**Kick-off: micro metal-gear servo for a helicopter swashplate**

A maker of small model helicopters needs a digital servo. Three of them tilt the swashplate of each machine. It wants 30,000 a year, reviews its suppliers yearly and sells the same servo as a spare. So each one must fit and respond like the last, and an owner must be able to change a broken arm with a hand tool.

**Work**
- The arm turns 60 degrees each way for pulses of 1 to 2 ms, and can never pass 80 degrees.
- At 6 V it gives 88 mN m stalled, 29 mN m lasting, and 857 degrees a second unloaded.
- The link's ball stud needs a 1.1 mm hole, 7 mm from the axis. It pushes with 4 N in steady flight.
- Free play at the arm is no more than 1.5 degrees.
- A jammed link must not burn the servo out.

**Fit**
- The airframe has an opening of 20 x 8.5 mm, notched at one end for the lead, and two M1.6 screws 24 mm apart.
- There is 13.5 mm of room under the mounting face and 15.5 mm above it.
- Mass is at most 5.5 g without the lead.

**Supply**
- The receiver gives 4.8 to 6 V, and 0.6 A for a held stall.
- Its three-way header has a 1.5 mm pitch, in the order signal, ground, plus. The lead must reach 100 mm.

**Surroundings**
- -10 to 50 °C, damp air, some dust, and random vibration of 0.04 g²/Hz. Hard landings are normal.

We mould and machine small parts and assemble them by hand. Our finest gear hob is module 0.3, and we can't grind a bore under 3 mm.

---

## What the link asks of an 8 mm case

At stall the link pushes with 88 / 7 = 12.6 N, three times its steady 4 N. I size the load path for that. The speed of 857 degrees a second is 143 rpm. Through a train of 202:1, a 6 mm coreless motor of 29,000 rpm would give 861 degrees a second, and five greased meshes take more than the 0.5% to spare. So I take a winding of 32,000 rpm: 32,000 / 202 is 158 rpm, or 950 degrees a second. It stalls at 0.75 mN m. At an estimated 65% efficiency that gives 0.75 x 202 x 0.65 = 98 mN m.

The opening is 8.5 mm wide. I make the case 8.1 mm wide and 19.6 mm long, which leaves room for a label and a thin sleeve. Width is the scarce size, and it settles most of what follows.

## Main choices

| Question | Chosen | Rejected, and why |
|---|---|---|
| Gear stages | five | Four: with the last at 2.5:1, the others need 4.3:1. That is 52 teeth on a pinion of 12, or a wheel 8.0 mm across at module 0.15. Even an 8.5 mm case would keep only 0.25 mm of wall. |
| Motor | upright at one end | Lying: 10 mm of motor and 5.5 mm of sensor fit the length, but the drive needs a right-angle mesh that also depends on the motor's endwise setting. |
| Angle sensor | potentiometer on the output's own stem | Potentiometer on a gear of its own: 0.02 mm of tooth play at 3 mm radius puts 0.4 degrees outside the control loop. |
| Closing the case | crush ribs and a shrunk sleeve | Corner screws: beside the wheel on the output axis, a circle of only 1.1 mm fits between teeth and walls. An M1 screw fills it and leaves no boss on the wheel's side. |

## Five meshes on four axes

All axes stand upright on the centre line. The output is at x = -5.75, pin B at -1.55, pin A at 2.5 and the motor at 5.875. Gears 2 and 4 share pin B. Gear 3 runs freely on the output gear's stem, so it needs no pin of its own.

| Mesh | Teeth | Module | Centres, mm |
|---|---|---|---|
| Motor to gear 1 | 11:34 | 0.15 | 3.375 |
| Gear 1 to 2 | 12:42 | 0.15 | 4.05 |
| Gear 2 to 3 | 15:41 | 0.15 | 4.2 |
| Gear 3 to 4 | 15:41 | 0.15 | 4.2 |
| Gear 4 to output | 12:30 | 0.2 | 4.2 |

Pinions this small would be undercut, so they are shifted out by 0.35 and the wheels in by as much. The last mesh carries 88 / 3 = 29 N and gets the larger module and the widest face. Its flank stress at stall is 190 x 2.49 x √(29.3 / (1.75 x 2.4) x 1.4) = 1,480 MPa, which calls for hardened steel.

The largest wheel is 6.5 mm across its tips, wider than the room between the 0.8 mm walls. The cover is scalloped round it and keeps about 0.6 mm there.

## Holding the output shaft

The output gear is one piece with its shaft. A 3.29 mm journal runs in a bronze bush in the cover's tower, and a 1.2 mm stem in a second bush in the gear floor, 7 mm lower. I take the link's force at the arm's mid-height, 3.95 mm above the middle of the upper bush.

- Lower bush, arm at neutral: (29.3 x 3.35 + 12.6 x 3.95) / 7.0 = 21 N, or 22 with the teeth's push apart.
- Upper bush, arm at 60 degrees: (10.9 x 11.0 + 10.7 x 3.7) / 7.0 = 23 N, or about 25 with gear 3's push on the stem.
- Upper bush, stalled against a hard stop: at most (33 x 5.5 + 31 x 3.7) / 7.0 = 42 N.
- Stem at its root: about 22 N x 2.6 mm / 0.17 mm³ = 340 MPa.
- Pin B's upper seat: about 19 N on 1 x 1.05 mm, or 18 MPa.
- Each ear, in twist: half of 12.6 N x 11.7 mm over 1.7 mm³ = 43 MPa.

The ears belong to the cover, so the upper bush's load reaches the airframe without crossing a seam. A lug on the output gear meets two blocks in the tower at 70 degrees. At stall it presses 33 N on 0.65 x 1.25 mm, or 41 MPa.

## Keeping teeth in mesh in a plastic case

Centre distances matter more than anything else here. The shells are of PBT-GF30, because polyamide would swell in damp air. Moulding alone won't place the seats, so they are drilled and reamed, each shell zeroed on the register between them. Each axis then lies within a zone of 0.02 mm. With seats, teeth and running play all at their limits, a mesh closes by 0.025 mm and keeps 0.002 mm of backlash, or opens by 0.065 mm (0.075 at gear 3) and still hands over from tooth to tooth. The case's shrinkage at -10 °C and the bushes' run-out, which has no limit yet, must be added before the tooth thickness is settled.

## Pieces

| Piece | Material | Process, and what it asks |
|---|---|---|
| Top cover, middle shell, bottom cap | PBT-GF30 | injection moulding: 0.5 degrees of draft from the lower seam; seats of cover and shell machined |
| Gears 1 to 4, output gear | 16MnCr5 | metal injection moulding, since modules 0.15 and 0.2 are beyond our hob; thick wheels cored out, bores reamed before hardening to 58 HRC |
| Motor pinion | brass C360 | turned from drawn pinion wire; its rim must stretch over the shaft |
| Two bushes | phosphor bronze | turning; seat and bore concentric |
| Horn | PA6-GF30 | injection moulding, with a splined core pin |
| Label, insulating pad | PET, foam | die cutting |
| Control board | FR4 | etched and placed, parts on both sides, not in the model yet |

Bought: motor, 5 kilohm hollow-shaft potentiometer, hardened pins of 0.8 and 1 mm, M2 x 4 horn screw with a thread-lock patch, washer, heat-shrink sleeve, plug housing and contacts.

## Board, wires and a jammed link

The board lies low in the cap, beside the motor and under the potentiometer. It times the pulse, reads the wiper and drives the motor through an interlocked bridge. A stall draws 6 / 12.5 = 0.48 A. A reversal at full speed draws up to twice that, 0.96 A. With the winding at -10 °C that is 1.09 A, over the contacts' 1 A, so the controller must soften reversals.

If the wiper stands still for half a second under drive, the duty drops to a fifth. The motor then takes 2.9 / 5 = 0.6 W. Friction now helps to hold, so it resists 0.15 x 202 / 0.65 = 47 mN m, above the lasting 29.

The three lead wires leave through a notch in the cap. A tongue on the middle shell closes it to 0.75 mm over 0.9 mm wires, to keep a tug from the solder; a pull must prove its grip. Black crosses red before the plug to suit the header's order. No wire crosses the moving joint.

## Building it upside down

The cover lies on its back. The output bush and both pins are pressed in; the output gear and gears 4, 3, 2 and 1 drop in, and are greased. The middle shell, with its floor bush, goes on over stem and pins. Motor and potentiometer are glued in from below, and the stem centres the potentiometer while its glue sets. Pad, board and cap follow, then label and sleeve.

The horn goes on last, at a commanded 1.5 ms. An owner can change it with a 1.3 mm hexagon key. The sleeve must be cut to reach the gears, so a worn train means a new servo.

## Check against the brief

| Target | Verdict |
|---|---|
| 60 degrees each way, never past 80 | met only with the arm on its right tooth: hard stops at 70. One tooth off adds 360 / 20 = 18 and gives 88, so the spline needs a blind tooth. |
| Each responds like the last, at 1 to 2 ms | not shown: neutral and travel must be calibrated on each servo, and the model has no such step yet |
| 88 mN m stalled, 29 lasting | to be tested: 98 estimated at stall, but the efficiency is assumed |
| 857 degrees a second | to be tested: 32,000 / 202 x 6 = 950, which leaves nearly a tenth for the drag of five greased meshes. A greased servo must prove 857 before release. |
| Link hole | met: 1.1 mm, at 7 mm |
| Free play of 1.5 degrees | missed at the limits: about 1 degree nominal, but a fully opened last mesh gives 1.3 and the one before it 0.6 more. Every servo is measured, and the worst are rejected. The limits on both meshes' seats and bores must still be tightened. |
| Jammed link | to be tested: 6 x 0.48 / 5 = 0.6 W in the motor |
| Opening, 20 x 8.5 mm | met: 19.6 x 8.2 over label and sleeve |
| 13.5 mm below, 15.5 mm above | met: 12.1 and 13.8 |
| 5.5 g without lead | to be weighed: estimates run from 4.3 to 4.9 g |
| 0.6 A in a held stall | met: 0.48 A in the motor, or 0.55 at -10 °C with the board |
| Lead of 100 mm | met: about 115 |
| Header, 1.5 mm pitch | met: three-way plug, wired signal, ground, plus |
| Two M1.6 screws, 24 mm apart | met: 1.9 mm holes at 24 mm |
| Arm changed with a hand tool | met: one screw, 1.3 mm key |
| 4.8 to 6 V | to be tested at 4.8 V, where the motor is slower and weaker |
| Temperature, damp, dust, vibration, hard landings | to be tested; a landing's blow through the link must first be worked out for the teeth |

Weak spots, all still open:
- The gears' bores may move in hardening, and we can't grind them. The first lot will show how many the gauges reject, and the reamers must be resized to suit.
- The hard skin on the teeth is only 0.04 mm deep, and the last mesh works it hard at stall. Its strength must be held against the 1,480 MPa before release.
- The case isn't sealed. Its stepped seams keep out coarse dirt only. We must ask the buyer whether that will do; if not, the seams need a seal.
- The bridge's switches must carry 1.09 A at a cold reversal. I count on 1.7 A, which hasn't yet been held against their data sheets, and we order none until it has.

design.py (build123d, millimetres) builds the pieces and their assembly, and ends with product, the parts list, where each made piece names the folder of its shop programs. Its other words: bodies: what moves as one, the first standing still; joins: how the copies of a body hold; joints: a tree, each at 0 in the pose drawn; flexible: thin and springy; couples: gears, screws, belts and cables; cables: drawn only; order: each copy with the way it comes from, and how far; show: about six seconds of the product at work; stands: false if it is held, hung or bolted down; mounted: what a wall, door or bench holds; part_of: the larger machine; in_place: wound, tied or threaded where it sits; yearly: how many are made in a year; spec: the ratings, loads, sizes and flows of such a product; drives: what moves each axis; tools: tool points with their payload; tolerances: datums, sizes and fits that matter, by piece. Part 1 of 2:

FILE: design.py
"""Micro metal-gear servo for the swashplate of a model helicopter."""

from math import acos, asin, cos, hypot, pi, radians, sin, sqrt, tan

from build123d import *


UP = (Align.CENTER, Align.CENTER, Align.MIN)

# Case. The three shells share one origin, on the floor under the middle of the case.
CASE_L, CASE_W, CORNER_R, EDGE_R = 19.6, 8.1, 0.5, 0.2  # widest at the lower seam
BASE_Z, LOW_SEAM, HIGH_SEAM, DECK_Z = 0.05, 4.2, 12.1, 16.4
DRAFT, CASE_PLASTIC = 0.5, "PBT-GF30"  # stiff under the gear pins, and it doesn't swell in damp air
WALL, FLOOR_T, INNER_R = 0.8, 0.9, 0.2  # walls, gear floor and their inside corners
UNDER_FLOOR, CEILING = HIGH_SEAM - FLOOR_T, DECK_Z - WALL

# Lips of the middle shell. They stand clear of cover and cap; eight crush ribs on each grip and centre them
LIP_H, LIP_T, LIP_PLAY = 1.2, 0.8, 0.08
LOW_LIP_H, LIP_STEP = 0.7, 0.35
LIP_DIP_L, LIP_DIP_H = 13.5, 0.3  # between its ribs the upper lip is low, and the wheels pass over it
CRUSH_R, CRUSH_RAMP, CRUSH, CRUSH_X, CRUSH_Y = 0.2, 0.25, 0.05, 7.8, 2.3  # each rib is tight by CRUSH

# Ears, for two M1.6 screws
EAR_SPAN, EAR_W, EAR_T, EAR_R = 27.5, 7.7, 0.85, 1.8
EAR_PITCH, EAR_HOLE = 24, 1.9

# Gear train: five spur meshes, 202:1
# Teeth, pins and bushes run in a plastic-safe synthetic grease with PTFE (NLGI 1, -40 to 120 C, friction 0.1).
MODULE, OUTPUT_MODULE, PRESSURE_ANGLE = 0.15, 0.2, 20
SHIFT, BACKLASH = 0.35, 0.01  # pinions are shifted out and wheels in; each is thinned by BACKLASH
MOTOR_SHIFT = 0.33  # the press fit swells the motor's pinion to the full shift
ROOT_FILLET = 0.38  # times the module
GEAR_STEEL = "case-hardening steel 16MnCr5"  # moulded from powder, since the shop's finest hob is module 0.3
GEAR_HRC, GEAR_CASE = 58, 0.04  # a thin carbonitrided skin over a tough core
MOTOR_TEETH, OUTPUT_TEETH = 11, 30
WHEEL_TEETH = {1: 34, 2: 42, 3: 41, 4: 41}
PINION_TEETH = {1: 12, 2: 15, 3: 15, 4: 12}
PINION_MODULE = {1: MODULE, 2: MODULE, 3: MODULE, 4: OUTPUT_MODULE}
WHEEL_FACE = {1: 0.5, 2: 0.5, 3: 0.65, 4: 0.95}
PINION_FACE = {1: 0.85, 2: 1.05, 3: 1.35, 4: 1.95}
GEAR_Z = {1: 12.2, 2: 12.9, 3: 13.6, 4: 14.45}  # underside of each wheel
WHEEL_ROOM = 0.25  # on the diameter, round the tips
WEB = {3: 0.4, 4: 0.45, "output": 0.6}  # the thick wheels are cored out from below, between hub and rim
WHEEL_HUB_D, WHEEL_RIM, RECESS_R = 2.2, 0.55, 0.1

# Fits
PRESS, RUN, SLIP, BUSH_PRESS = 0.015, 0.01, 0.02, 0.02  # on the diameter, but SLIP is endwise, on each face
GAP, END_PLAY, DRILL_POINT = 0.05, 0.15, 118
LEAD_IN, GEAR_LEAD_IN, WIDE_LEAD_IN = 0.1, 0.15, 0.2  # as large as teeth, pins and thin walls leave room for
CENTRE_ZONE, BORE_BAND = 0.02, 0.006  # across, for the axis of each seat, and over the size of each reamed bore
TOOTH_ZONE, HARD_BORE_BAND = 0.01, 0.016  # across, for a gear's bore to its teeth, and over its size after hardening

# The four upright axes, on the centre line
OUTPUT_X = -5.75
PIN_B_X = OUTPUT_X + OUTPUT_MODULE * (OUTPUT_TEETH + PINION_TEETH[4]) / 2
PIN_A_X = PIN_B_X + MODULE * (WHEEL_TEETH[2] + PINION_TEETH[1]) / 2
MOTOR_X = PIN_A_X + MODULE * (WHEEL_TEETH[1] + MOTOR_TEETH) / 2
GEAR_X = {1: PIN_A_X, 2: PIN_B_X, 3: OUTPUT_X, 4: PIN_B_X}

# Hardened pins, pressed into reamed seats in the cover and the gear floor
PIN_A_D, PIN_A_L, PIN_A_Z = 0.8, 4, 11.25
PIN_B_D, PIN_B_L, PIN_B_Z = 1, 8, 10.75
PIN_BOSS_D, PIN_STRAIN = 2.2, 0.01  # a seat is stretched by a hundredth at most

# Raised shapes on the cover
TOWER_D, TOWER_Z, TOWER_EDGE_R = 7.84, 20.45, 0.3
BOSS_D, BOSS_Z = 4.5, 18.7
PIP_B_D, PIP_B_Z = 1.9, 19.3
PIP_A_D, PIP_A_Z = 1.35, 17.35
BLISTER_D, BLISTER_Z = 1.7, 16.7
TOWER_BORE, BOSS_BORE, SEAT_D, SEAT_Z = 6.15, 3.2, 5, 19.35  # their rooms, and the boss that seats the bush

# Travel, from neutral with the horn along the case
HORN_ANGLE = 7
TRAVEL, STOP_ANGLE = 60, 70  # each way, as commanded and to the hard stops
RATED_TORQUE, STALL_TORQUE, SPEED = 0.029, 0.088, 857  # N m and degrees a second, at 6 V
STOP_R, STOP_Z, STOP_ARC, LUG_R, LUG_ARC = 2.3, 17.65, 30, 2.95, 20  # blocks in the tower and lug on the output gear

# Output gear, in one piece with its shaft: the journal runs in the tower's bush, the stem in the floor's
OUTPUT_Z, OUTPUT_FACE, OUTPUT_L = GEAR_Z[3] + WHEEL_FACE[3] + PINION_FACE[3], 1.8, 7.7
COLLAR_D, COLLAR_L = 4.1, 1.5
STEM_D, STEM_L, STEM_FLAT, STEM_FLAT_L = 1.2, 6.1, 0.9, 1.75  # the flat turns the potentiometer
FLAT_BAND = 0.01  # each way; the stem is ground from its tip into the root's fillet, and its flat in the same holding
SPLINE_TEETH, SPLINE_D, SPLINE_MINOR, SPLINE_L, SPLINE_LEAD_IN = 20, 3.2, 2.8, 2.3, 0.15
TAP_DEPTH, TAP_DRILL, TAP_DRILL_DEPTH = 3.3, 1.6, 4.1
GEAR_BORE = {1: PIN_A_D + RUN, 2: PIN_B_D + RUN, 3: STEM_D + RUN, 4: PIN_B_D + RUN}

# Its two bushes. A pull on the horn goes into the upper flange; a push goes through gear 3 and the floor bush's neck
BUSH_BORE, BUSH_D, BUSH_L, FLANGE_D, FLANGE_T = 3.3, 4, 1.1, 4.4, 0.3
FLOOR_BUSH_D, FLOOR_BUSH_L, FLOOR_FLANGE_D, NECK_D = 3, 1.15, 3.6, 1.7
FLOOR_BOSS_D, FLOOR_BOSS_Z = 5, 12.4
RELIEF_D, RELIEF_L = 1.5, 0.8  # keeps the floor bush's land short, so that the shaft may lean in it
NECK_L = GEAR_Z[3] - FLOOR_BOSS_Z - FLANGE_T

# Horn, washer and screw
HORN_Z, HORN_H, HUB_D, ARM_T = 20.6, 3.7, 4.9, 1.0
ARM_L, ARM_TAPER, TIP_R, ARM_EDGE_R = 8.7, 7, 1.1, 0.15
LINK_R, LINK_HOLE, SCREW_HOLE = 7.0, 1.1, 2.2
WASHER_D, WASHER_T = 4.3, 0.3
SCREW_D, SCREW_PITCH, SCREW_L = 2, 0.4, 4
HEAD_D, HEAD_H, HEAD_RIM, HEAD_FLAT, KEY, KEY_MOUTH = 3.8, 1.3, 0.4, 2.0, 1.3, 1.75

# Coreless motor, 6 x 10
MOTOR_D, MOTOR_L, MOTOR_SHAFT_D, MOTOR_SHAFT_L = 6, 10, 0.8, 1.95
NOSE_D, NOSE_H, MOTOR_PINION_L = 2.2, 0.6, 1.2
CAN_T, END_CAP_T, MAGNET_D, CUP_D, CUP_T = 0.3, 1.5, 4.3, 5.2, 0.3
TAG_PITCH, TAG_H = 3.2, 0.3
VOLTS, MOTOR_OHMS = 6, 12.5
CRADLE_H, CRADLE_SLOT, GLUE_GAP = 3, 1.4, 0.1
TAG_X, TAG_WELL_L, TAG_WELL_W, TAG_WELL_H = -1.5, 2.6, 4.4, 0.15  # the well in the cap gives the wires room

# Hollow-shaft potentiometer, 5 kilohm. The stem slides in its shaft, which floats in the housing, so it bears no load
POT_W, POT_H, POT_HUB_D, POT_DISC_D, POT_FLOAT = 5.5, 2.6, 2.2, 3.8, 0.05
TONGUE_T, TONGUE_W, TONGUE_GRIP = 0.15, 1.6, 0.03  # a sprung tongue presses on the stem's flat
POT_LEG_X, POT_LEG_PITCH, POT_LEG_L = -2.2, 1.5, 1.0

# Control board, its ribs and its pad
BOARD_L, BOARD_W, BOARD_T, BOARD_R = 11.4, 6.3, 0.6, 0.5
BOARD_X, BOARD_Z = -3.2, 2.75
RIB_XS, RIB_T, RIB_Y = (-6.5, 0.6), 0.7, 2.8
LEAD_PADS = {"signal": (-3.6, -1.5), "plus": (-3.6, 0), "ground": (-3.6, 1.5)}
MOTOR_PADS = {"one": (4.9, -1.6), "two": (4.9, 1.6)}
POT_PADS = {"low": (-4.9, -1.5), "wiper": (-4.9, 0), "high": (-4.9, 1.5)}
PAD_L, PAD_W, PAD_T, PAD_X = 3.5, 5, 1, -5.25

# Label, without its print, and the shrunk band that holds the shells shut
FILM_T = 0.05
LABEL_L, LABEL_H, LABEL_Z, LABEL_R = 16.2, 9.6, 2.4, 0.2
BAND_X, BAND_W, BAND_SCALLOP_R = -1.35, 8, 5.3  # in shrinking, its edge draws back over the boss
BAND_GRIP = 0.02  # it shrinks tighter than the case
BOSS_SKIRT, PIP_SKIRT, BLISTER_SKIRT = 1.35, 2.2, 1.5  # how far the film bridges round each raised shape

# Lead, and its plug: JST ZH, three ways
WIRE_D, INNER_WIRE_D = 0.9, 0.4
LEAD_Z, NOTCH_W, NOTCH_H, NOTCH_SLOPE = 1.35, 2.8, 0.75, 5  # the notch pinches the wires
LOOP_X, LOOP_R = -4, 1.2  # slack in the potentiometer's wires, to swing the board out
PLUG_PITCH, PLUG_L, PLUG_W, PLUG_H = 1.5, 4, 4.5, 3
PLUG_SPAN, PLUG_RIB_L, PLUG_RIB_H, PLUG_EDGE_R = 6, 2.4, 1.4, 0.12
PLUG_LIP_W, PLUG_LIP_L, PLUG_LIP_H = 2.6, 0.6, 0.2
PLUG_MOUTH, PLUG_FUNNEL, PLUG_MOUTH_Z, PLUG_FRONT_T = 0.55, 0.95, 0.3, 0.5
CONTACT_L, CONTACT_W, CONTACT_H, CONTACT_T, LANCE_L, LANCE_H = 3.2, 1.05, 1.3, 0.1, 1.1, 0.35
PLUG_PLACE = Pos(-5.3, -25.55, 2.68) * Rot(0, 0, -8) * Rot(0, -8, 0) * Rot(30, 0, 0)


def lean(z):
    """How far the draft has drawn the case's skin in at height z."""
    return abs(z - LOW_SEAM) * tan(radians(DRAFT))


def case_outline(z, inset=0.0):
    """The case's section at height z, or a line inset from it."""
    inset += lean(z)
    with BuildSketch(Plane.XY.offset(z)) as outline:
        RectangleRounded(CASE_L - 2 * inset, CASE_W - 2 * inset, max(CORNER_R - inset, 0.25))
    return outline.sketch


def room(outline, depth):
    """A drafted pocket with a rounded floor; it runs up from outline, or down if depth is negative."""
    with BuildPart() as pocket:
        extrude(outline, abs(depth), dir=(0, 0, depth), taper=DRAFT)
        fillet(pocket.edges().group_by(Axis.Z)[-1 if depth > 0 else 0], INNER_R)
    return pocket.part


def disc(x, z, d):
    """A circle on the centre line."""
    with BuildSketch(Plane.XY.offset(z)) as outline:
        with Locations((x, 0)):
            Circle(d / 2)
    return outline.sketch


def mouth(x, z, d, way, size=LEAD_IN):
    """The lead-in of a hole that starts at height z and runs up (1) or down (-1)."""
    return Solid.make_cone(d / 2 + size, d / 2, size, Plane((x, 0, z), z_dir=(0, 0, way)))


def drilled(x, z, d, depth, lead_in=LEAD_IN, point=DRILL_POINT):
    """A blind hole with its lead-in; it runs up from height z, or down if depth is negative."""
    with BuildPart() as hole:
        with BuildSketch(Plane((x, 0, z), x_dir=(1, 0, 0), z_dir=(0, -depth, 0))):
            r, deep = d / 2, abs(depth)
            Polygon((0, 0), (r + lead_in, 0), (r, lead_in), (r, deep), (0, deep + r * tan(radians(90 - point / 2))), align=None)
        revolve(axis=Axis((x, 0, 0), (0, 0, 1)))
    return hole.part


def crush_ribs(z, inset, height):
    """Two ribs on each side of a lip, tight in a wall at inset; they run up from height z, or down if height is negative."""
    x, y = (size / 2 - lean(z) - inset + CRUSH - CRUSH_R for size in (CASE_L, CASE_W))
    way = 1 if height > 0 else -1
    with BuildPart(mode=Mode.PRIVATE) as rib:
        with BuildSketch(Plane.XZ):
            full = abs(height) - CRUSH_RAMP
            Polygon((0, 0), (CRUSH_R, 0), (CRUSH_R - full * tan(radians(DRAFT)), way * full), (CRUSH_R / 4, height), (0, height), align=None)
        revolve(axis=Axis.Z)
    with BuildPart() as ribs:
        for dx, dy in ((CRUSH_X, y), (x, CRUSH_Y)):
            with Locations((0, 0, z)):
                with GridLocations(2 * dx, 2 * dy, 2, 2):
                    add(rib.part)
    return ribs.part


def sector(x, z, inner, outer, middle, arc):
    """A piece of a ring about an axis on the centre line."""
    with BuildSketch(Plane((x, 0, z)).rotated((0, 0, middle))) as outline:
        Circle(outer)
        Circle(inner, mode=Mode.SUBTRACT)
        side = 2 * outer * tan(radians(arc / 2))
        Polygon((0, 0), (2 * outer, -side), (2 * outer, side), align=None, mode=Mode.INTERSECT)
    return outline.sketch


def notch_outline(bottom, inset=0.0):
    """The lead's notch in the end wall, from bottom up to the lower seam."""
    half = NOTCH_W / 2 - inset
    foot, top = (half + (z - LEAD_Z + NOTCH_H / 2) * tan(radians(NOTCH_SLOPE)) for z in (bottom, LOW_SEAM))
    with BuildSketch(Plane.YZ.offset(-CASE_L / 2 + inset)) as outline:
        Polygon((-foot, bottom), (foot, bottom), (top, LOW_SEAM), (-top, LOW_SEAM), align=None)
    return outline.sketch


def tip_d(module, teeth, shift):
    return module * (teeth + 2 + 2 * shift)


def wheel_room(k):
    return tip_d(MODULE, WHEEL_TEETH[k], -SHIFT) + WHEEL_ROOM


def gear_outline(module, teeth, shift, z=0.0, tip=None, root=None):
    """Involute teeth, the first on +x. Under the base circle the flank runs radially into the root's fillet."""
    alpha = radians(PRESSURE_ANGLE)
    base_r = module * teeth / 2 * cos(alpha)
    tip_r = (tip or tip_d(module, teeth, shift)) / 2
    root_r = (root or module * (teeth - 2.5 + 2 * shift)) / 2
    foot_r = max(base_r, root_r)
    start, end = (sqrt(r**2 - base_r**2) for r in (foot_r, tip_r))
    flank = [hypot(base_r, start + (end - start) * k / 4) for k in range(5)]
    fillet_r = 0 if root else min(ROOT_FILLET * module, (base_r**2 - root_r**2) / (2 * root_r))
    blend_r, blend_angle = sqrt(root_r * (root_r + 2 * fillet_r)), asin(fillet_r / (root_r + fillet_r))

    def point(r, tooth, side, further=0.0):
        roll = acos(min(base_r / r, 1))
        half = (pi / 2 + 2 * shift * tan(alpha) - BACKLASH / module) / teeth + tan(alpha) - alpha - tan(roll) + roll
        angle = 2 * pi * tooth / teeth + side * (half + further)
        return r * cos(angle), r * sin(angle)

    with BuildSketch(Plane.XY.offset(z)) as outline:
        with BuildLine(mode=Mode.PRIVATE) as tooth:
            ThreePointArc(*(point(tip_r, 0, side) for side in (-1, 0, 1)))
            ThreePointArc(point(root_r, 0, 1, blend_angle), point(root_r, 0.5, 0), point(root_r, 1, -1, blend_angle))
            for side in (-1, 1):
                for part in (flank[:3], flank[2:]):
                    ThreePointArc(*(point(r, 0, side) for r in part))
                if foot_r - blend_r > 1e-6:
                    Line(point(blend_r, 0, side), point(foot_r, 0, side))
                if fillet_r:
                    RadiusArc(point(blend_r, 0, side), point(root_r, 0, side, blend_angle), side * fillet_r)
        make_face([edge.rotate(Axis.Z, 360 * k / teeth) for k in range(teeth) for edge in tooth.edges()])
    return outline.sketch


def tooth_lead_in(tip, z, way, size=LEAD_IN):
    """The ring that chamfers teeth which end at height z and run up (1) or down (-1) from it."""
    with BuildPart() as ring:
        with BuildSketch(Plane.XZ):
            Polygon((tip / 2 - size, z), (tip / 2 + size, z), (tip / 2 + size, z + 2 * size * way), align=None)
        revolve(axis=Axis.Z)
    return ring.part


def recess(module, teeth, depth):
    """The drafted ring that cores out a wheel whose underside lies on z = 0."""
    inner, outer, draft = WHEEL_HUB_D / 2, module * (teeth - 2.5 - 2 * SHIFT) / 2 - WHEEL_RIM, depth * tan(radians(DRAFT))
    with BuildPart() as ring:
        with BuildSketch(Plane.XZ) as section:
            Polygon((inner, 0), (outer, 0), (outer - draft, depth), (inner + draft, depth), align=None)
            fillet(section.vertices().group_by(Axis.Y)[-1], RECESS_R)
        revolve(axis=Axis.Z)
    return ring.part


def rims(part, z, d):
    """The circular edges of diameter d at height z."""
    return [e for e in part.edges().filter_by(GeomType.CIRCLE) if abs(e.arc_center.Z - z) < 1e-3 and abs(2 * e.radius - d) < 0.08]


def gear_top(k):
    return GEAR_Z[k] + WHEEL_FACE[k] + PINION_FACE[k]


# Seats of the gear pins: x, height of the mouth, diameter, depth. Each pin stops in the cone of its upper seat.
PIN_SINK = LEAD_IN * tan(radians(90 - DRILL_POINT / 2))
UPPER_SEATS = [
    (x, gear_top(k) + END_PLAY, d * (1 - PIN_STRAIN), z + length - PIN_SINK - gear_top(k) - END_PLAY)
    for k, x, d, z, length in ((1, PIN_A_X, PIN_A_D, PIN_A_Z, PIN_A_L), (4, PIN_B_X, PIN_B_D, PIN_B_Z, PIN_B_L))
]
LOWER_SEATS = [(x, GEAR_Z[k], d * (1 - PIN_STRAIN), z - END_PLAY - GEAR_Z[k]) for k, x, d, z in ((1, PIN_A_X, PIN_A_D, PIN_A_Z), (2, PIN_B_X, PIN_B_D, PIN_B_Z))]


def make_top_cover():
    with BuildPart() as cover:
        extrude(case_outline(HIGH_SEAM), DECK_Z - HIGH_SEAM, taper=DRAFT)
        fillet(cover.edges().group_by(Axis.Z)[-1], EDGE_R)
        # Ears
        with BuildPart() as ears:
            with BuildSketch(Plane.XY.offset(HIGH_SEAM)):
                RectangleRounded(EAR_SPAN, EAR_W, EAR_R)
            extrude(amount=EAR_T, taper=DRAFT)
            fillet(ears.edges().group_by(Axis.Z)[-1], EDGE_R)
        with BuildSketch(Plane.XZ) as root:
            with Locations((0, HIGH_SEAM)):
                Rectangle(CASE_L - 2 * lean(HIGH_SEAM + EAR_T) + 2 * EDGE_R, EAR_T + EDGE_R, align=(Align.CENTER, Align.MIN))
            with Locations((0, HIGH_SEAM + EAR_T + EDGE_R)):
                with GridLocations(root.sketch.bounding_box().size.X, 0, 2, 1):
                    Circle(EDGE_R, mode=Mode.SUBTRACT)
        extrude(amount=CASE_W / 2 - CORNER_R, both=True)
        with Locations((-EAR_PITCH / 2, 0, HIGH_SEAM), (EAR_PITCH / 2, 0, HIGH_SEAM)):
            Cylinder(EAR_HOLE / 2, EAR_T, align=UP, mode=Mode.SUBTRACT)
        # Tower, boss over pinion 4, pips over both pins, blister over the motor
        for x, d, top, edge_r in (
            (OUTPUT_X, TOWER_D, TOWER_Z, TOWER_EDGE_R),
            (PIN_B_X, PIP_B_D, PIP_B_Z, EDGE_R),
            (PIN_A_X, PIP_A_D, PIP_A_Z, EDGE_R),
            (MOTOR_X, BLISTER_D, BLISTER_Z, EDGE_R),
            (PIN_B_X, BOSS_D, BOSS_Z, EDGE_R),
        ):
            with BuildPart() as boss:
                extrude(disc(x, CEILING, d), top - CEILING, taper=DRAFT)
                fillet(boss.edges().group_by(Axis.Z)[-1], edge_r)
        # Gear room, with a lead-in for the lip and scallops for the large wheels
        add(room(case_outline(HIGH_SEAM, WALL), CEILING - HIGH_SEAM), mode=Mode.SUBTRACT)
        extrude(case_outline(HIGH_SEAM, WALL - WIDE_LEAD_IN), WIDE_LEAD_IN + GAP / 2, taper=45, mode=Mode.SUBTRACT)
        extrude(disc(OUTPUT_X, HIGH_SEAM, wheel_room(3)), STOP_Z - HIGH_SEAM, taper=DRAFT, mode=Mode.SUBTRACT)
        extrude(disc(PIN_B_X, HIGH_SEAM, wheel_room(2)), CEILING - HIGH_SEAM, taper=DRAFT, mode=Mode.SUBTRACT)
        add(room(disc(OUTPUT_X, STOP_Z, TOWER_BORE), TOWER_Z - WALL - STOP_Z), mode=Mode.SUBTRACT)
        extrude(disc(PIN_B_X, CEILING, BOSS_BORE), gear_top(4) + END_PLAY - CEILING, taper=DRAFT, mode=Mode.SUBTRACT)
        # Seat of the output bush
        extrude(disc(OUTPUT_X, SEAT_Z, SEAT_D), TOWER_Z - WALL - SEAT_Z)
        extrude(disc(OUTPUT_X, SEAT_Z, BUSH_D - BUSH_PRESS), TOWER_Z - SEAT_Z, mode=Mode.SUBTRACT)
        add(mouth(OUTPUT_X, SEAT_Z, BUSH_D - BUSH_PRESS, 1), mode=Mode.SUBTRACT)
        # Two blocks that the output gear's lug meets
        for side in (1, -1):
            middle = 180 + side * (STOP_ANGLE + (LUG_ARC + STOP_ARC) / 2)
            extrude(sector(OUTPUT_X, STOP_Z, STOP_R, TOWER_BORE / 2 + GAP, middle, STOP_ARC), TOWER_Z - WALL - STOP_Z)
        # Upper seats of the gear pins; the boss of the first keeps gear 1 down and is relieved for wheel 4
        hold_down_z = gear_top(1) + END_PLAY
        with BuildSketch(Plane.XY.offset(hold_down_z)):
            with Locations((PIN_A_X, 0)):
                Circle(PIN_BOSS_D / 2)
            with Locations((PIN_B_X, 0)):
                Circle(wheel_room(4) / 2, mode=Mode.SUBTRACT)
        extrude(amount=CEILING - hold_down_z)
        for seat in UPPER_SEATS:
            add(drilled(*seat), mode=Mode.SUBTRACT)
    return cover.part


def pin_a_boss():
    """Carries gear 1 above the gear floor; under the floor it is relieved for the motor's can."""
    with BuildPart() as boss:
        extrude(disc(PIN_A_X, PIN_A_Z - WALL, PIN_BOSS_D), GEAR_Z[1] - PIN_A_Z + WALL)
        extrude(disc(MOTOR_X, UNDER_FLOOR, MOTOR_D + GLUE_GAP), -CRADLE_H, mode=Mode.SUBTRACT)
    return boss.part


def make_middle_shell():
    with BuildPart() as shell:
        extrude(case_outline(LOW_SEAM), HIGH_SEAM - LOW_SEAM, taper=DRAFT)
        # Lips: the lower one enters a step in the cap, the upper one the cover's full wall
        extrude(case_outline(LOW_SEAM, LIP_STEP + LIP_PLAY), -LOW_LIP_H)
        extrude(case_outline(HIGH_SEAM, WALL + LIP_PLAY), LIP_H, taper=DRAFT)
        chamfer(shell.edges().group_by(Axis.Z)[0], LEAD_IN)
        chamfer(shell.edges().group_by(Axis.Z)[-1], WIDE_LEAD_IN)
        extrude(case_outline(HIGH_SEAM, WALL + LIP_PLAY + LIP_T), LIP_H, mode=Mode.SUBTRACT)
        with Locations((0, 0, HIGH_SEAM + LIP_DIP_H)):
            Box(LIP_DIP_L, CASE_W, LIP_H, align=UP, mode=Mode.SUBTRACT)
        extrude(disc(PIN_A_X, HIGH_SEAM, wheel_room(1)), LIP_H, mode=Mode.SUBTRACT)
        add(crush_ribs(LOW_SEAM, LIP_STEP, LEAD_IN - LOW_LIP_H))
        add(crush_ribs(HIGH_SEAM, WALL, LIP_H - WIDE_LEAD_IN))
        # Tongue that pinches the lead in the cap's notch
        extrude(notch_outline(LEAD_Z + NOTCH_H / 2, GAP), WALL - GAP)
        # Room under the gear floor
        add(room(case_outline(LOW_SEAM, WALL), UNDER_FLOOR - LOW_SEAM), mode=Mode.SUBTRACT)
        extrude(case_outline(LOW_SEAM, WALL), -LOW_LIP_H, mode=Mode.SUBTRACT)
        # Cradle of the motor, slotted under pin A
        inside_y = CASE_W / 2 - WALL
        with BuildSketch(Plane.XY.offset(UNDER_FLOOR).shift_origin((MOTOR_X, 0, UNDER_FLOOR))):
            Circle(MOTOR_D / 2 + WALL)
            Rectangle(MOTOR_D, 2 * inside_y, align=(Align.MIN, Align.CENTER), mode=Mode.SUBTRACT)
            with Locations((-MOTOR_D / 3, 0)):
                Rectangle(MOTOR_D / 3, 2 * inside_y, align=(Align.MIN, Align.CENTER))
            with PolarLocations(MOTOR_D / 2, 2, start_angle=-45, angular_range=180):
                Rectangle(2 * MOTOR_D / 3, RIB_T)
            Rectangle(2 * MOTOR_D, 2 * inside_y, mode=Mode.INTERSECT)
            Circle((MOTOR_D + GLUE_GAP) / 2, mode=Mode.SUBTRACT)
            Rectangle(MOTOR_D, CRADLE_SLOT, align=(Align.MAX, Align.CENTER), mode=Mode.SUBTRACT)
        extrude(amount=-CRADLE_H)
        # Ribs that key the potentiometer and hold the board down
        with BuildSketch(Plane.XY.offset(UNDER_FLOOR)):
            with Locations(*[(x, side * (RIB_Y + RIB_T / 2)) for x in RIB_XS for side in (1, -1)]):
                Rectangle(RIB_T, RIB_T)
        extrude(amount=UNDER_FLOOR - BOARD_Z - BOARD_T - END_PLAY, dir=(0, 0, -1), taper=DRAFT)
        # Lower seats of the gear pins, each with a bottom that keeps its pin in
        add(pin_a_boss())
        extrude(disc(PIN_B_X, PIN_B_Z - WALL, PIN_BOSS_D), GEAR_Z[2] - PIN_B_Z + WALL)
        for seat in LOWER_SEATS:
            add(drilled(*seat), mode=Mode.SUBTRACT)
        # Seat of the floor bush, and the hole that centres the motor
        extrude(disc(OUTPUT_X, HIGH_SEAM, FLOOR_BOSS_D), FLOOR_BOSS_Z - HIGH_SEAM)
        extrude(disc(OUTPUT_X, UNDER_FLOOR, FLOOR_BUSH_D - BUSH_PRESS), FLOOR_BOSS_Z - UNDER_FLOOR, mode=Mode.SUBTRACT)
        add(mouth(OUTPUT_X, FLOOR_BOSS_Z, FLOOR_BUSH_D - BUSH_PRESS, -1), mode=Mode.SUBTRACT)
        extrude(disc(MOTOR_X, UNDER_FLOOR, NOSE_D + RUN), FLOOR_T, mode=Mode.SUBTRACT)
        add(mouth(MOTOR_X, UNDER_FLOOR, NOSE_D + RUN, 1, WIDE_LEAD_IN), mode=Mode.SUBTRACT)
    return shell.part


def make_bottom_cap():
    floor_z = BASE_Z + WALL
    with BuildPart() as cap:
        extrude(case_outline(LOW_SEAM), LOW_SEAM - BASE_Z, dir=(0, 0, -1), taper=DRAFT)
        fillet(cap.edges().group_by(Axis.Z)[0], EDGE_R)
        # Room, step for the middle shell's lip, notch for the lead and well for the motor's tags
        add(room(case_outline(LOW_SEAM, WALL), floor_z - LOW_SEAM), mode=Mode.SUBTRACT)
        extrude(case_outline(LOW_SEAM, LIP_STEP), -LOW_LIP_H - GAP, mode=Mode.SUBTRACT)
        extrude(notch_outline(LEAD_Z - NOTCH_H / 2), 2 * WALL, mode=Mode.SUBTRACT)
        with BuildSketch(Plane.XY.offset(floor_z)):
            with Locations((MOTOR_X + TAG_X - TAG_WELL_L / 4, 0)):
                RectangleRounded(TAG_WELL_L, TAG_WELL_W, CORNER_R)
        extrude(amount=-TAG_WELL_H, mode=Mode.SUBTRACT)
        # Ledges under the board, and two stops at its end
        stop_x = BOARD_X + BOARD_L / 2 + END_PLAY + RIB_T / 2
        for xs, top in ((RIB_XS, BOARD_Z), ((stop_x,), BOARD_Z + BOARD_T)):
            with BuildSketch(Plane.XY.offset(floor_z)):
                with Locations(*[(x, side * (RIB_Y + RIB_T / 2)) for x in xs for side in (1, -1)]):
                    Rectangle(RIB_T, RIB_T)
            extrude(amount=top - floor_z, taper=DRAFT)
    return cap.part


def make_horn():
    with BuildPart() as horn:
        # Arm: its sides run from the hub to a blunt tip
        with BuildSketch(Plane.XY.offset(HORN_H)) as arm:
            x, y = HUB_D / 2 * sin(radians(ARM_TAPER)), HUB_D / 2 * cos(radians(ARM_TAPER))
            tip = y - (ARM_L - x) * tan(radians(ARM_TAPER))
            with BuildLine():
                ThreePointArc((x, y), (-HUB_D / 2, 0), (x, -y))
                Polyline((x, -y), (ARM_L, -tip), (ARM_L, tip), (x, y))
            make_face()
            fillet(arm.vertices().group_by(Axis.X)[-1], TIP_R)
        extrude(amount=ARM_T, dir=(0, 0, -1))
        fillet(horn.edges().group_by(Axis.Z)[-1], ARM_EDGE_R)
        extrude(disc(0, HORN_H - ARM_T, HUB_D), HORN_H - ARM_T, dir=(0, 0, -1), taper=DRAFT)
        with Locations((LINK_R, 0, HORN_H)):
            CounterSinkHole(LINK_HOLE / 2, LINK_HOLE / 2 + ARM_EDGE_R, counter_sink_angle=90)
        with Locations((0, 0, HORN_H)):
            Hole(SCREW_HOLE / 2)
        # Splined socket with a plain mouth and a lead-in to its teeth. The flanks fit line to line, and the screw draws it home
        depth = OUTPUT_Z + OUTPUT_L - HORN_Z
        plain, mouth_d, minor = depth - SPLINE_L + END_PLAY, BUSH_BORE + GAP, SPLINE_MINOR + GAP
        extrude(gear_outline(MODULE, SPLINE_TEETH, 0, tip=SPLINE_D + GAP, root=minor), depth, mode=Mode.SUBTRACT)
        extrude(disc(0, 0, mouth_d), plain, mode=Mode.SUBTRACT)
        add(mouth(0, 0, mouth_d, 1, WIDE_LEAD_IN), mode=Mode.SUBTRACT)
        add(mouth(0, plain, SPLINE_MINOR, 1, (mouth_d - SPLINE_MINOR) / 2), mode=Mode.SUBTRACT)
    return horn.part


def compound_gear(k):
    """Wheel and pinion in one piece, the wheel's underside on z = 0. The ends of the teeth that slide into mesh are chamfered."""
    height = WHEEL_FACE[k] + PINION_FACE[k]
    with BuildPart() as gear:
        extrude(gear_outline(MODULE, WHEEL_TEETH[k], -SHIFT), WHEEL_FACE[k])
        add(tooth_lead_in(tip_d(MODULE, WHEEL_TEETH[k], -SHIFT), 0, 1), mode=Mode.SUBTRACT)
        if k in WEB:
            add(recess(MODULE, WHEEL_TEETH[k], WHEEL_FACE[k] - WEB[k]), mode=Mode.SUBTRACT)
        extrude(gear_outline(PINION_MODULE[k], PINION_TEETH[k], SHIFT, WHEEL_FACE[k]), PINION_FACE[k])
        add(tooth_lead_in(tip_d(PINION_MODULE[k], PINION_TEETH[k], SHIFT), height, -1), mode=Mode.SUBTRACT)
        with Locations((0, 0, height)):
            CounterSinkHole(GEAR_BORE[k] / 2, GEAR_BORE[k] / 2 + GEAR_LEAD_IN, counter_sink_angle=90)
    return gear.part


def make_gear_1():
    return compound_gear(1)


def make_gear_2():
    return compound_gear(2)


def make_gear_3():
    return compound_gear(3)


def make_gear_4():
    return compound_gear(4)


def make_motor_pinion():
    """Of brass, whose rim bears the stretch of the press fit."""
    with BuildPart() as part:
        extrude(gear_outline(MODULE, MOTOR_TEETH, MOTOR_SHIFT), MOTOR_PINION_L)
        add(tooth_lead_in(tip_d(MODULE, MOTOR_TEETH, MOTOR_SHIFT), MOTOR_PINION_L, -1), mode=Mode.SUBTRACT)
        Hole((MOTOR_SHAFT_D - PRESS) / 2)
        add(mouth(0, 0, MOTOR_SHAFT_D - PRESS, 1), mode=Mode.SUBTRACT)
    return part.part


def make_output_gear():
    with BuildPart() as gear:
        # Stem, with a fillet at its root and the flat at its tip
        with BuildSketch(Plane.XZ) as section:
            r = STEM_D / 2
            Polygon((0, 0), (0, -STEM_L), (r - WIDE_LEAD_IN, -STEM_L), (r, WIDE_LEAD_IN - STEM_L), (r, 0), (STEM_D, 0), (STEM_D, OUTPUT_FACE), (0, OUTPUT_FACE), align=None)
            fillet(section.vertices().sort_by_distance((r, 0))[0], GEAR_LEAD_IN)
        revolve(axis=Axis.Z)
        with BuildSketch(Plane.XZ):
            flat, shoulder = r - STEM_FLAT, STEM_FLAT_L - STEM_L
            Polygon((-STEM_D, -STEM_L), (flat + LEAD_IN, -STEM_L), (flat, WIDE_LEAD_IN - STEM_L), (flat, shoulder), (-STEM_D, shoulder), align=None)
        extrude(amount=STEM_D, both=True, mode=Mode.SUBTRACT)
        # Wheel, collar, stop lug, journal and spline
        extrude(gear_outline(OUTPUT_MODULE, OUTPUT_TEETH, -SHIFT), OUTPUT_FACE)
        add(tooth_lead_in(tip_d(OUTPUT_MODULE, OUTPUT_TEETH, -SHIFT), 0, 1), mode=Mode.SUBTRACT)
        Cylinder(COLLAR_D / 2, OUTPUT_FACE + COLLAR_L, align=UP)
        extrude(sector(0, OUTPUT_FACE, SPLINE_D / 2, LUG_R, 180, LUG_ARC), COLLAR_L)
        Cylinder((BUSH_BORE - RUN) / 2, OUTPUT_L - SPLINE_L, align=UP)
        chamfer(rims(gear, OUTPUT_L - SPLINE_L, BUSH_BORE - RUN), (BUSH_BORE - SPLINE_D) / 3)
        extrude(gear_outline(MODULE, SPLINE_TEETH, 0, OUTPUT_L - SPLINE_L, tip=SPLINE_D, root=SPLINE_MINOR), SPLINE_L)
        add(tooth_lead_in(SPLINE_D, OUTPUT_L, -1, SPLINE_LEAD_IN), mode=Mode.SUBTRACT)
        add(recess(OUTPUT_MODULE, OUTPUT_TEETH, OUTPUT_FACE - WEB["output"]), mode=Mode.SUBTRACT)
        # M2 thread for the horn screw
        with Locations((0, 0, OUTPUT_L)):
            Hole(SCREW_D / 2, TAP_DEPTH)
        add(drilled(0, OUTPUT_L, TAP_DRILL, -TAP_DRILL_DEPTH), mode=Mode.SUBTRACT)
    return gear.part


def make_output_bush():
    with BuildPart() as bush:
        Cylinder(FLANGE_D / 2, FLANGE_T, align=UP)
        Cylinder(BUSH_D / 2, FLANGE_T + BUSH_L, align=UP)
        Hole(BUSH_BORE / 2)
        chamfer(rims(bush, FLANGE_T + BUSH_L, BUSH_D), LEAD_IN)
        chamfer(rims(bush, 0, BUSH_BORE), WIDE_LEAD_IN)
    return bush.part


def make_floor_bush():
    """Lower bearing of the output; its neck rises past wheel 2 and carries gear 3."""
    height = FLOOR_BUSH_L + FLANGE_T + NECK_L
    with BuildPart() as bush:
        Cylinder(FLOOR_BUSH_D / 2, FLOOR_BUSH_L, align=UP)
        chamfer(rims(bush, 0, FLOOR_BUSH_D), WIDE_LEAD_IN)
        extrude(disc(0, FLOOR_BUSH_L, FLOOR_FLANGE_D), FLANGE_T)
        Cylinder(NECK_D / 2, height, align=UP)
        with Locations((0, 0, height)):
            CounterSinkHole(GEAR_BORE[3] / 2, GEAR_BORE[3] / 2 + LEAD_IN, counter_sink_angle=90)
        add(drilled(0, 0, RELIEF_D, RELIEF_L), mode=Mode.SUBTRACT)
    return bush.part


def pin(d, length):
    with BuildPart() as part:
        Cylinder(d / 2, length, align=UP)
        chamfer(part.edges().filter_by(GeomType.CIRCLE), LEAD_IN)
    return part.part


def make_gear_pin_a():
    return pin(PIN_A_D, PIN_A_L)


def make_gear_pin_b():
    return pin(PIN_B_D, PIN_B_L)


def make_horn_screw():
    with BuildPart() as screw:
        with BuildSketch(Plane.XZ):
            with BuildLine():
                Polyline((HEAD_FLAT / 2, HEAD_H), (0, HEAD_H), (0, -SCREW_L), (SCREW_D / 2, -SCREW_L), (SCREW_D / 2, 0), (HEAD_D / 2, 0), (HEAD_D / 2, HEAD_RIM))
                RadiusArc((HEAD_FLAT / 2, HEAD_H), (HEAD_D / 2, HEAD_RIM), HEAD_H)
            make_face()
        revolve(axis=Axis.Z)
        chamfer(screw.edges().group_by(Axis.Z)[0], SCREW_PITCH / 2)
        with BuildSketch(Plane.XY.offset(HEAD_H)):
            RegularPolygon(KEY / 2, 6, major_radius=False)
        extrude(amount=HEAD_RIM - HEAD_H, mode=Mode.SUBTRACT)
        add(drilled(0, HEAD_H, KEY - GAP, HEAD_RIM - HEAD_H, (KEY_MOUTH - KEY + GAP) / 2, point=140), mode=Mode.SUBTRACT)
    return screw.part


def make_horn_washer():
    with BuildPart() as washer:
        Cylinder(WASHER_D / 2, WASHER_T, align=UP)
        fillet(washer.edges().group_by(Axis.Z)[-1], LEAD_IN)
        Hole(SCREW_HOLE / 2)
    return washer.part


def make_motor_stator():
    """Can, magnet, bearing tube and brush cap; the front face lies on z = 0."""
    with BuildPart() as stator:
        with Locations((0, 0, -MOTOR_L)):
            Cylinder(MOTOR_D / 2, MOTOR_L, align=UP)
        chamfer(stator.edges().filter_by(GeomType.CIRCLE), EDGE_R)
        Cylinder(NOSE_D / 2, NOSE_H, align=UP)
        extrude(disc(0, -CAN_T, MOTOR_D - 2 * CAN_T), END_CAP_T + CAN_T - MOTOR_L, mode=Mode.SUBTRACT)
        extrude(disc(0, -CAN_T, MAGNET_D), 2 * END_CAP_T - MOTOR_L)
        extrude(disc(0, NOSE_H, MOTOR_SHAFT_D + RUN), END_CAP_T - MOTOR_L - NOSE_H, mode=Mode.SUBTRACT)
        with Locations((TAG_X, -TAG_PITCH / 2, -MOTOR_L - TAG_H), (TAG_X, TAG_PITCH / 2, -MOTOR_L - TAG_H)):
            Box(1, 0.6, TAG_H, align=UP)
    return stator.part


def make_motor_rotor():
    """Shaft, commutator and the self-supporting winding."""
    foot = END_CAP_T + GAP - MOTOR_L
    with BuildPart() as rotor:
        extrude(disc(0, foot, NOSE_D), 2 * CUP_T)
        extrude(disc(0, foot + 2 * CUP_T, CUP_D), -foot - 4 * CUP_T)
        extrude(disc(0, foot + 3.5 * CUP_T, CUP_D - 2 * CUP_T), -foot, mode=Mode.SUBTRACT)
        extrude(disc(0, foot, MOTOR_SHAFT_D), MOTOR_SHAFT_L - foot)
        chamfer(rotor.edges().group_by(Axis.Z)[-1], LEAD_IN)
    return rotor.part


def make_potentiometer_body():
    """Housing with the carbon track and three legs; its top lies on z = 0."""
    with BuildPart() as body:
        with BuildSketch():
            RectangleRounded(POT_W, POT_W, POT_W / 5)
        extrude(amount=-POT_H)
        Hole(POT_HUB_D / 2 + POT_FLOAT)
        extrude(disc(0, -POT_H / 3, POT_DISC_D + 2 * EDGE_R), -POT_H / 3, mode=Mode.SUBTRACT)
        with Locations((POT_LEG_X, 0, -POT_H - POT_LEG_L)):
            with GridLocations(0, POT_LEG_PITCH, 1, 3):
                Box(0.2, 0.7, POT_LEG_L, align=UP)
    return body.part


def make_potentiometer_shaft():
    """Wiper disc on a hollow shaft; the flat of its D-hole is a thin tongue."""
    with BuildPart() as shaft:
        extrude(disc(0, -POT_H / 3 - SLIP, POT_DISC_D), 2 * SLIP - POT_H / 3)
        extrude(disc(0, -EDGE_R, POT_HUB_D), 2 * EDGE_R - POT_H)
        flat = STEM_D / 2 - STEM_FLAT + TONGUE_GRIP
        with BuildSketch():
            Circle(STEM_D / 2)
            with Locations((flat, 0)):
                Rectangle(STEM_D, 2 * STEM_D, align=(Align.MAX, Align.CENTER), mode=Mode.SUBTRACT)
            with Locations((flat - TONGUE_T, 0)):
                Rectangle(TONGUE_T, TONGUE_W, align=(Align.MAX, Align.CENTER))
        extrude(amount=-POT_H, mode=Mode.SUBTRACT)
        add(mouth(0, -EDGE_R, STEM_D - 2 * LEAD_IN, -1, WIDE_LEAD_IN), mode=Mode.SUBTRACT)
    return shaft.part


def make_control_board():
    with BuildPart() as board:
        with BuildSketch():
            RectangleRounded(BOARD_L, BOARD_W, BOARD_R)
        extrude(amount=BOARD_T)
    return board.part


def make_insulating_pad():
    with BuildPart() as pad:
        with BuildSketch():
            RectangleRounded(PAD_L, PAD_W, BOARD_R)
        extrude(amount=PAD_T)
    return pad.part


def make_label():
    with BuildPart() as label:
        with BuildSketch():
            RectangleRounded(LABEL_L, LABEL_H, LABEL_R)
        extrude(amount=FILM_T)
    return label.part


def make_band():
    """A clear sleeve as shrunk: tight round the shells and the label, and tented over the cover's bosses."""
    half = CASE_W / 2
    with BuildPart() as band:
        for grow, mode in ((FILM_T - BAND_GRIP, Mode.ADD), (-BAND_GRIP, Mode.SUBTRACT)):
            with BuildPart(mode=mode):
                with BuildSketch(Plane.YZ.offset(BAND_X)) as section:
                    y, low, high = half + grow, BASE_Z - grow, DECK_Z + grow
                    Polygon((lean(BASE_Z) - y, low), (y - lean(BASE_Z), low), (y, LOW_SEAM), (y - lean(DECK_Z), high), (lean(DECK_Z) - y - FILM_T, high), (-y - lean(LABEL_Z) - FILM_T, LABEL_Z), align=None)
                    levels = section.vertices().group_by(Axis.Y)
                    fillet(levels[0] + levels[-1], EDGE_R + grow)
                extrude(amount=BAND_W)
                for x, d, top, skirt in ((PIN_B_X, BOSS_D, BOSS_Z, BOSS_SKIRT), (PIN_A_X, PIP_A_D, PIP_A_Z, PIP_SKIRT), (MOTOR_X, BLISTER_D, BLISTER_Z, BLISTER_SKIRT)):
                    with BuildSketch(Plane.XZ):
                        with BuildLine():
                            crown, foot = (x + d / 2 + grow / 2, top + grow), (x + d / 2 + skirt + grow / 2, DECK_Z + grow - SLIP)
                            Polyline(crown, (x, top + grow), (x, CEILING), (foot[0], CEILING), foot)
                            RadiusArc(foot, crown, 3 * skirt)
                        make_face()
                    revolve(axis=Axis((x, 0, 0), (0, 0, 1)))
        with Locations((BAND_X, 0, 0)):
            Box(BAND_W, 2 * CASE_W, TOWER_Z, align=(Align.MIN, Align.CENTER, Align.MIN), mode=Mode.INTERSECT)
        extrude(disc(OUTPUT_X, CEILING, 2 * BAND_SCALLOP_R), TOWER_Z - CEILING, mode=Mode.SUBTRACT)
    return band.part


def make_plug_housing():
    """Its front looks toward +x."""
    with BuildPart() as plug:
        Box(PLUG_L, PLUG_W, PLUG_H)
        with Locations((-PLUG_L / 2, 0, PLUG_H / 2)):
            Box(PLUG_RIB_L, PLUG_SPAN, PLUG_RIB_H, align=(Align.MIN, Align.CENTER, Align.MAX))
            fillet(plug.edges().filter_by(Axis.X), PLUG_EDGE_R)
            Box(PLUG_LIP_L, PLUG_LIP_W, PLUG_LIP_H, align=(Align.MIN, Align.CENTER, Align.MIN))
        ways = [k * PLUG_PITCH for k in (-1, 0, 1)]
        # Rooms for the contacts, each with a window for its lance
        with Locations(*[(-PLUG_L / 2, y, PLUG_MOUTH_Z) for y in ways]):
            Box(PLUG_L - PLUG_FRONT_T, CONTACT_W + GAP, CONTACT_H + GAP, align=(Align.MIN, Align.CENTER, Align.CENTER), mode=Mode.SUBTRACT)
        with Locations(*[(0, y, PLUG_MOUTH_Z) for y in ways]):
            Box(1, CONTACT_W * 0.7, PLUG_H, align=(Align.MIN, Align.CENTER, Align.MAX), mode=Mode.SUBTRACT)
        # Funnels for the header's pins
        with BuildSketch(Plane.YZ.offset(PLUG_L / 2)):
            with Locations(*[(y, PLUG_MOUTH_Z) for y in ways]):
                Rectangle(PLUG_FUNNEL, PLUG_FUNNEL)
        extrude(amount=(PLUG_FUNNEL - PLUG_MOUTH) / 2, dir=(-1, 0, 0), taper=45, mode=Mode.SUBTRACT)
        with Locations(*[(PLUG_L / 2, y, PLUG_MOUTH_Z) for y in ways]):
            Box(2 * PLUG_FRONT_T, PLUG_MOUTH, PLUG_MOUTH, mode=Mode.SUBTRACT)
    return plug.part

def make_crimp_contact():
    """A folded socket with an open seam and a sprung lance; its front lies on x = 0."""
    with BuildPart() as contact:
        with BuildSketch(Plane.YZ):
            RectangleRounded(CONTACT_W, CONTACT_H, 2 * CONTACT_T)
            RectangleRounded(CONTACT_W - 2 * CONTACT_T, CONTACT_H - 2 * CONTACT_T, CONTACT_T, mode=Mode.SUBTRACT)
            Rectangle(CONTACT_W / 2, CONTACT_H, align=(Align.CENTER, Align.MIN), mode=Mode.SUBTRACT)
        extrude(amount=-CONTACT_L)
        heel, floor = PLUG_FRONT_T - PLUG_L / 2 + GAP, -CONTACT_H / 2
        with Locations((heel - GAP, 0, floor)):
            Box(LANCE_L, CONTACT_W / 2, CONTACT_H, align=(Align.MIN, Align.CENTER, Align.CENTER), mode=Mode.SUBTRACT)
        with BuildSketch(Plane.XZ):
            Polygon((heel, floor - LANCE_H), (heel + LANCE_L, floor), (heel + LANCE_L, floor + CONTACT_T), (heel, floor - LANCE_H + CONTACT_T), align=None)
        extrude(amount=CONTACT_W / 5, both=True)
    return contact.part


# Places. Each driving gear shows a gap to a tooth of its neighbour.
OUTPUT = Pos(OUTPUT_X, 0, 0) * Rot(0, 0, HORN_ANGLE)


def meshed(turn, teeth, mate_teeth, side):
    """How far a gear is turned to mesh with one that is turned by turn, and lies on its -x (-1) or +x (1) side."""
    toward = 90 - 90 * side
    return toward + (180 - (turn - toward - 180) * teeth) / mate_teeth


GEAR_TURN = {4: meshed(HORN_ANGLE, OUTPUT_TEETH, PINION_TEETH[4], -1)}
for k, side in ((3, 1), (2, -1), (1, -1)):
    GEAR_TURN[k] = meshed(GEAR_TURN[k + 1], WHEEL_TEETH[k + 1], PINION_TEETH[k], side)
GEAR_PLACE = {k: Pos(x, 0, GEAR_Z[k]) * Rot(0, 0, GEAR_TURN[k]) for k, x in GEAR_X.items()}
MOTOR_PINION_PLACE = Pos(MOTOR_X, 0, UNDER_FLOOR + MOTOR_SHAFT_L - MOTOR_PINION_L) * Rot(0, 0, meshed(GEAR_TURN[1], WHEEL_TEETH[1], MOTOR_TEETH, -1))
LABEL_PLACE = Pos(0, -CASE_W / 2, LOW_SEAM) * Rot(90 - DRAFT, 0, 0) * Pos(0, LABEL_Z + LABEL_H / 2 - LOW_SEAM, 0)
CONTACT_PLACES = [PLUG_PLACE * Pos(PLUG_L / 2 - PLUG_FRONT_T, k * PLUG_PITCH, PLUG_MOUTH_Z) for k in (-1, 0, 1)]

# The ribbon's middle as it lies: x, y, z, and its twist from flat
RIBBON = [
    (-12.9, -1.3, 1.1, 25), (-17.1, -2.5, 1.25, 65), (-23, -4.1, 1.35, 75), (-32.2, -6.4, 1.35, 70), (-39.3, -8.7, 1.35, 80),
    (-47.9, -10.5, 1.35, 95), (-55, -11.7, 1.35, 100), (-59.9, -12.5, 1.35, 110), (-62.8, -13.9, 1.35, 110), (-63.8, -16.6, 1.35, 105),
    (-62, -19.8, 1.35, 90), (-56.6, -22.7, 1.35, 80), (-50.6, -24.3, 1.35, 90), (-43, -24.9, 1.3, 110), (-35.2, -24.6, 1.15, 140),
    (-26.8, -24.9, 1.1, 150), (-21.7, -24.9, 1.15, 140),
]
# Where the wires part before the plug, and black crosses red
TAILS = {
    "signal": [(-17, -25.1, 0.7), (-13.7, -25.1, 1.2), (-10.5, -25.8, 1.7)],
    "plus": [(-18.5, -24.6, 1.2), (-15.4, -24, 2.0), (-11.9, -24.1, 2.8)],
    "ground": [(-17.8, -24.6, 2.2), (-14.1, -24.9, 2.6), (-11, -25.1, 2.6)],
}


def cable(d, finish, points, start, end, guided=None):
    """A wire through points; it leaves along start and arrives along end. guided: its way at points where a wall guides it."""
    points = [Vector(p) for p in points]
    ways = [Vector(start), *((b - a).normalized() + (c - b).normalized() for a, b, c in zip(points, points[1:], points[2:])), Vector(end)]
    for k, way in (guided or {}).items():
        ways[k] = Vector(way)
    return {"d": d, "finish": finish, "through": [["case", list(p), list(w.normalized())] for p, w in zip(points, ways)]}


def on_board(pad, z):
    return BOARD_X + pad[0], pad[1], BOARD_Z + z


def lead_wire(name, side, contact, finish):
    """One wire of the lead, from its pad through the notch and along the ribbon to its contact."""
    points = [on_board(LEAD_PADS[name], -WIRE_D / 2), (-CASE_L / 2 + WALL / 2, side * WIRE_D, LEAD_Z)]
    middle = [Vector(points[-1][0], 0, LEAD_Z), *(Vector(row[:3]) for row in RIBBON), Vector(TAILS["plus"][0])]
    for before, here, after, row in zip(middle, middle[1:], middle[2:], RIBBON):
        across = (after - before).cross(Vector(0, 0, 1)).normalized()
        points.append(here + (across * cos(radians(row[3])) + Vector(0, 0, sin(radians(row[3])))) * side * WIRE_D)
    rear, crimp = ((CONTACT_PLACES[contact] * Pos(x, 0, 0)).position for x in (PLUG_FRONT_T - PLUG_L, -CONTACT_L * 0.7))
    return cable(WIRE_D, finish, [*points, *TAILS[name], rear, crimp], (-3, -1.5 * side, -2.7), crimp - rear, {1: (-1, 0, 0), -2: crimp - rear})


def motor_wire(name, side, finish):
    tag = (MOTOR_X + TAG_X, side * TAG_PITCH / 2, UNDER_FLOOR - MOTOR_L - INNER_WIRE_D / 2)
    return cable(INNER_WIRE_D, finish, [on_board(MOTOR_PADS[name], 0), (tag[0] - 0.9, *tag[1:]), tag], (0, 0, -1), (1, 0, 0), {1: (1, 0, 0)})


def pot_wire(name, side, finish):
    """Up from the board, round a loop that lies against the pad, and back to the leg."""
    y, top = side * POT_LEG_PITCH, UNDER_FLOOR - POT_H - POT_LEG_L - INNER_WIRE_D / 2
    pad, low = on_board(POT_PADS[name], BOARD_T), top - 2 * LOOP_R
    loop = [(pad[0] + low - pad[2], y, low), (LOOP_X, y, low), (LOOP_X + LOOP_R, y, low + LOOP_R), (LOOP_X, y, top)]
    return cable(INNER_WIRE_D, finish, [pad, *loop, (OUTPUT_X + POT_LEG_X, y, top)], (0, 0, 1), (-1, 0, 0), {1: (1, 0, 0), 2: (1, 0, 0), 4: (-1, 0, 0)})


if __name__ == "__main__":
    contact = make_crimp_contact()
    assembly = Compound(children=[
        Location() * make_middle_shell(),  # Middle shell-1
        Location() * make_top_cover(),  # Top cover-1
        Location() * make_bottom_cap(),  # Bottom cap-1
        LABEL_PLACE * make_label(),  # Label-1
        Location() * make_band(),  # Band-1
        Pos(OUTPUT_X, 0, SEAT_Z - FLANGE_T) * make_output_bush(),  # Output bush-1
        Pos(OUTPUT_X, 0, FLOOR_BOSS_Z - FLOOR_BUSH_L) * make_floor_bush(),  # Floor bush-1
        Pos(PIN_A_X, 0, PIN_A_Z) * make_gear_pin_a(),  # Gear pin A-1
        Pos(PIN_B_X, 0, PIN_B_Z) * make_gear_pin_b(),  # Gear pin B-1
        Pos(MOTOR_X, 0, UNDER_FLOOR) * make_motor_stator(),  # Motor stator-1
        Pos(MOTOR_X, 0, UNDER_FLOOR) * make_motor_rotor(),  # Motor rotor-1
        MOTOR_PINION_PLACE * make_motor_pinion(),  # Motor pinion-1
        GEAR_PLACE[1] * make_gear_1(),  # Gear 1-1
        GEAR_PLACE[2] * make_gear_2(),  # Gear 2-1
        GEAR_PLACE[3] * make_gear_3(),  # Gear 3-1
        GEAR_PLACE[4] * make_gear_4(),  # Gear 4-1
        OUTPUT * Pos(0, 0, OUTPUT_Z) * make_output_gear(),  # Output gear-1
        Pos(OUTPUT_X, 0, UNDER_FLOOR) * make_potentiometer_body(),  # Potentiometer body-1
        OUTPUT * Pos(0, 0, UNDER_FLOOR) * make_potentiometer_shaft(),  # Potentiometer shaft-1
        OUTPUT * Pos(0, 0, HORN_Z) * make_horn(),  # Horn-1
        OUTPUT * Pos(0, 0, HORN_Z + HORN_H) * make_horn_washer(),  # Horn washer-1
        OUTPUT * Pos(0, 0, HORN_Z + HORN_H + WASHER_T) * make_horn_screw(),  # Horn screw-1
        Pos(BOARD_X, 0, BOARD_Z) * make_control_board(),  # Control board-1
        Pos(PAD_X, 0, UNDER_FLOOR - POT_H - PAD_T) * make_insulating_pad(),  # Insulating pad-1
        PLUG_PLACE * make_plug_housing(),  # Plug housing-1
        *[place * contact for place in CONTACT_PLACES],  # Crimp contact
    ])

MOTOR = "brushed coreless DC motor 6 x 10, 6 V, 32000 rpm, stall 0.75 mNm at 0.48 A"
POTENTIOMETER = "hollow-shaft servo potentiometer 5 kOhm linear over 200 degrees, 5.5 mm, sprung D-hole 1.2 x 0.9"
Z, BELOW = [0, 0, 1], [0, 0, -1]
REAMED = [0, BORE_BAND]


def register(inset):
    """A point on a long side and one on an end of the upper seam's register, at inset from the skin."""
    z = HIGH_SEAM + LIP_H / 2
    return [[-CRUSH_X, CASE_W / 2 - lean(z) - inset, z], [lean(z) + inset - CASE_L / 2, CRUSH_Y, z]]


product = {
    "name": "Micro metal-gear servo",
    "yearly": 30000,
    "pieces": {
        "Top cover": {"folder": "top_cover", "material": CASE_PLASTIC, "finish": "black plastic"},
        "Middle shell": {"folder": "middle_shell", "material": CASE_PLASTIC, "finish": "black plastic"},
        "Bottom cap": {"folder": "bottom_cap", "material": CASE_PLASTIC, "finish": "black plastic"},
        "Horn": {"folder": "horn", "material": "PA6-GF30", "finish": "black plastic"},
        "Label": {"folder": "label", "material": "PET", "finish": "#c4c6c6 plastic"},
        "Insulating pad": {"folder": "insulating_pad", "material": "foam", "finish": "dark grey plastic"},
        "Control board": {"folder": "control_board", "material": "FR4", "finish": "green plastic"},
        "Motor pinion": {"folder": "motor_pinion", "material": "brass C360", "finish": "brass"},
        **{f"Gear {k}": {"folder": f"gear_{k}", "material": GEAR_STEEL, "finish": "steel"} for k in GEAR_X},
        "Output gear": {"folder": "output_gear", "material": GEAR_STEEL, "finish": "steel",
                        "threads": [{"male": False, "d": SCREW_D, "pitch": SCREW_PITCH, "from": [0, 0, OUTPUT_L], "to": [0, 0, OUTPUT_L - TAP_DEPTH]}]},
        "Output bush": {"folder": "output_bush", "material": "phosphor bronze", "finish": "bronze"},
        "Floor bush": {"folder": "floor_bush", "material": "phosphor bronze", "finish": "bronze"},
        "Gear pin A": {"bought": "hardened and ground dowel pin 0.8 h5 x 4", "material": "bearing steel 100Cr6", "finish": "steel"},
        "Gear pin B": {"bought": "hardened and ground dowel pin 1 h5 x 8", "material": "bearing steel 100Cr6", "finish": "steel"},
        "Motor stator": {"bought": MOTOR, "material": "steel", "finish": "steel", "grams": 1.0},
        "Motor rotor": {"bought": MOTOR, "material": "copper", "finish": "copper", "grams": 0.2},
        "Potentiometer body": {"bought": POTENTIOMETER, "material": "PBT-GF30", "finish": "#2f8f4f plastic", "grams": 0.12},
        "Potentiometer shaft": {"bought": POTENTIOMETER, "material": "acetal (POM)", "finish": "white plastic", "grams": 0.02},
        "Horn screw": {"bought": "socket button head screw M2 x 4, class 10.9, with thread-lock patch", "material": "steel", "finish": "blackened steel",
                       "threads": [{"male": True, "d": SCREW_D, "pitch": SCREW_PITCH, "from": [0, 0, 0], "to": [0, 0, -SCREW_L]}]},
        "Horn washer": {"bought": "small flat washer JIS B 1256 M2, 2.2 x 4.3 x 0.3", "material": "steel", "finish": "blackened steel"},
        "Band": {"bought": "clear polyester heat-shrink sleeve, 30 lay-flat x 8, wall 0.05", "material": "PET", "finish": "clear", "flexible": True},
        "Plug housing": {"bought": "plug housing JST ZHR-3, 1.5 mm pitch", "material": "PA6", "finish": "#dcdcd6 plastic"},
        "Crimp contact": {"bought": "crimp socket contact JST SZH-002T, 1 A", "material": "phosphor bronze", "finish": "tin", "flexible": True},
    },
    "bodies": {
        "case": ["Middle shell-1"],
        "output": ["Output gear-1", "Potentiometer shaft-1", "Horn-1", "Horn washer-1", "Horn screw-1"],
        **{f"gear {k}": [f"Gear {k}-1"] for k in GEAR_X},
        "rotor": ["Motor rotor-1", "Motor pinion-1"],
    },
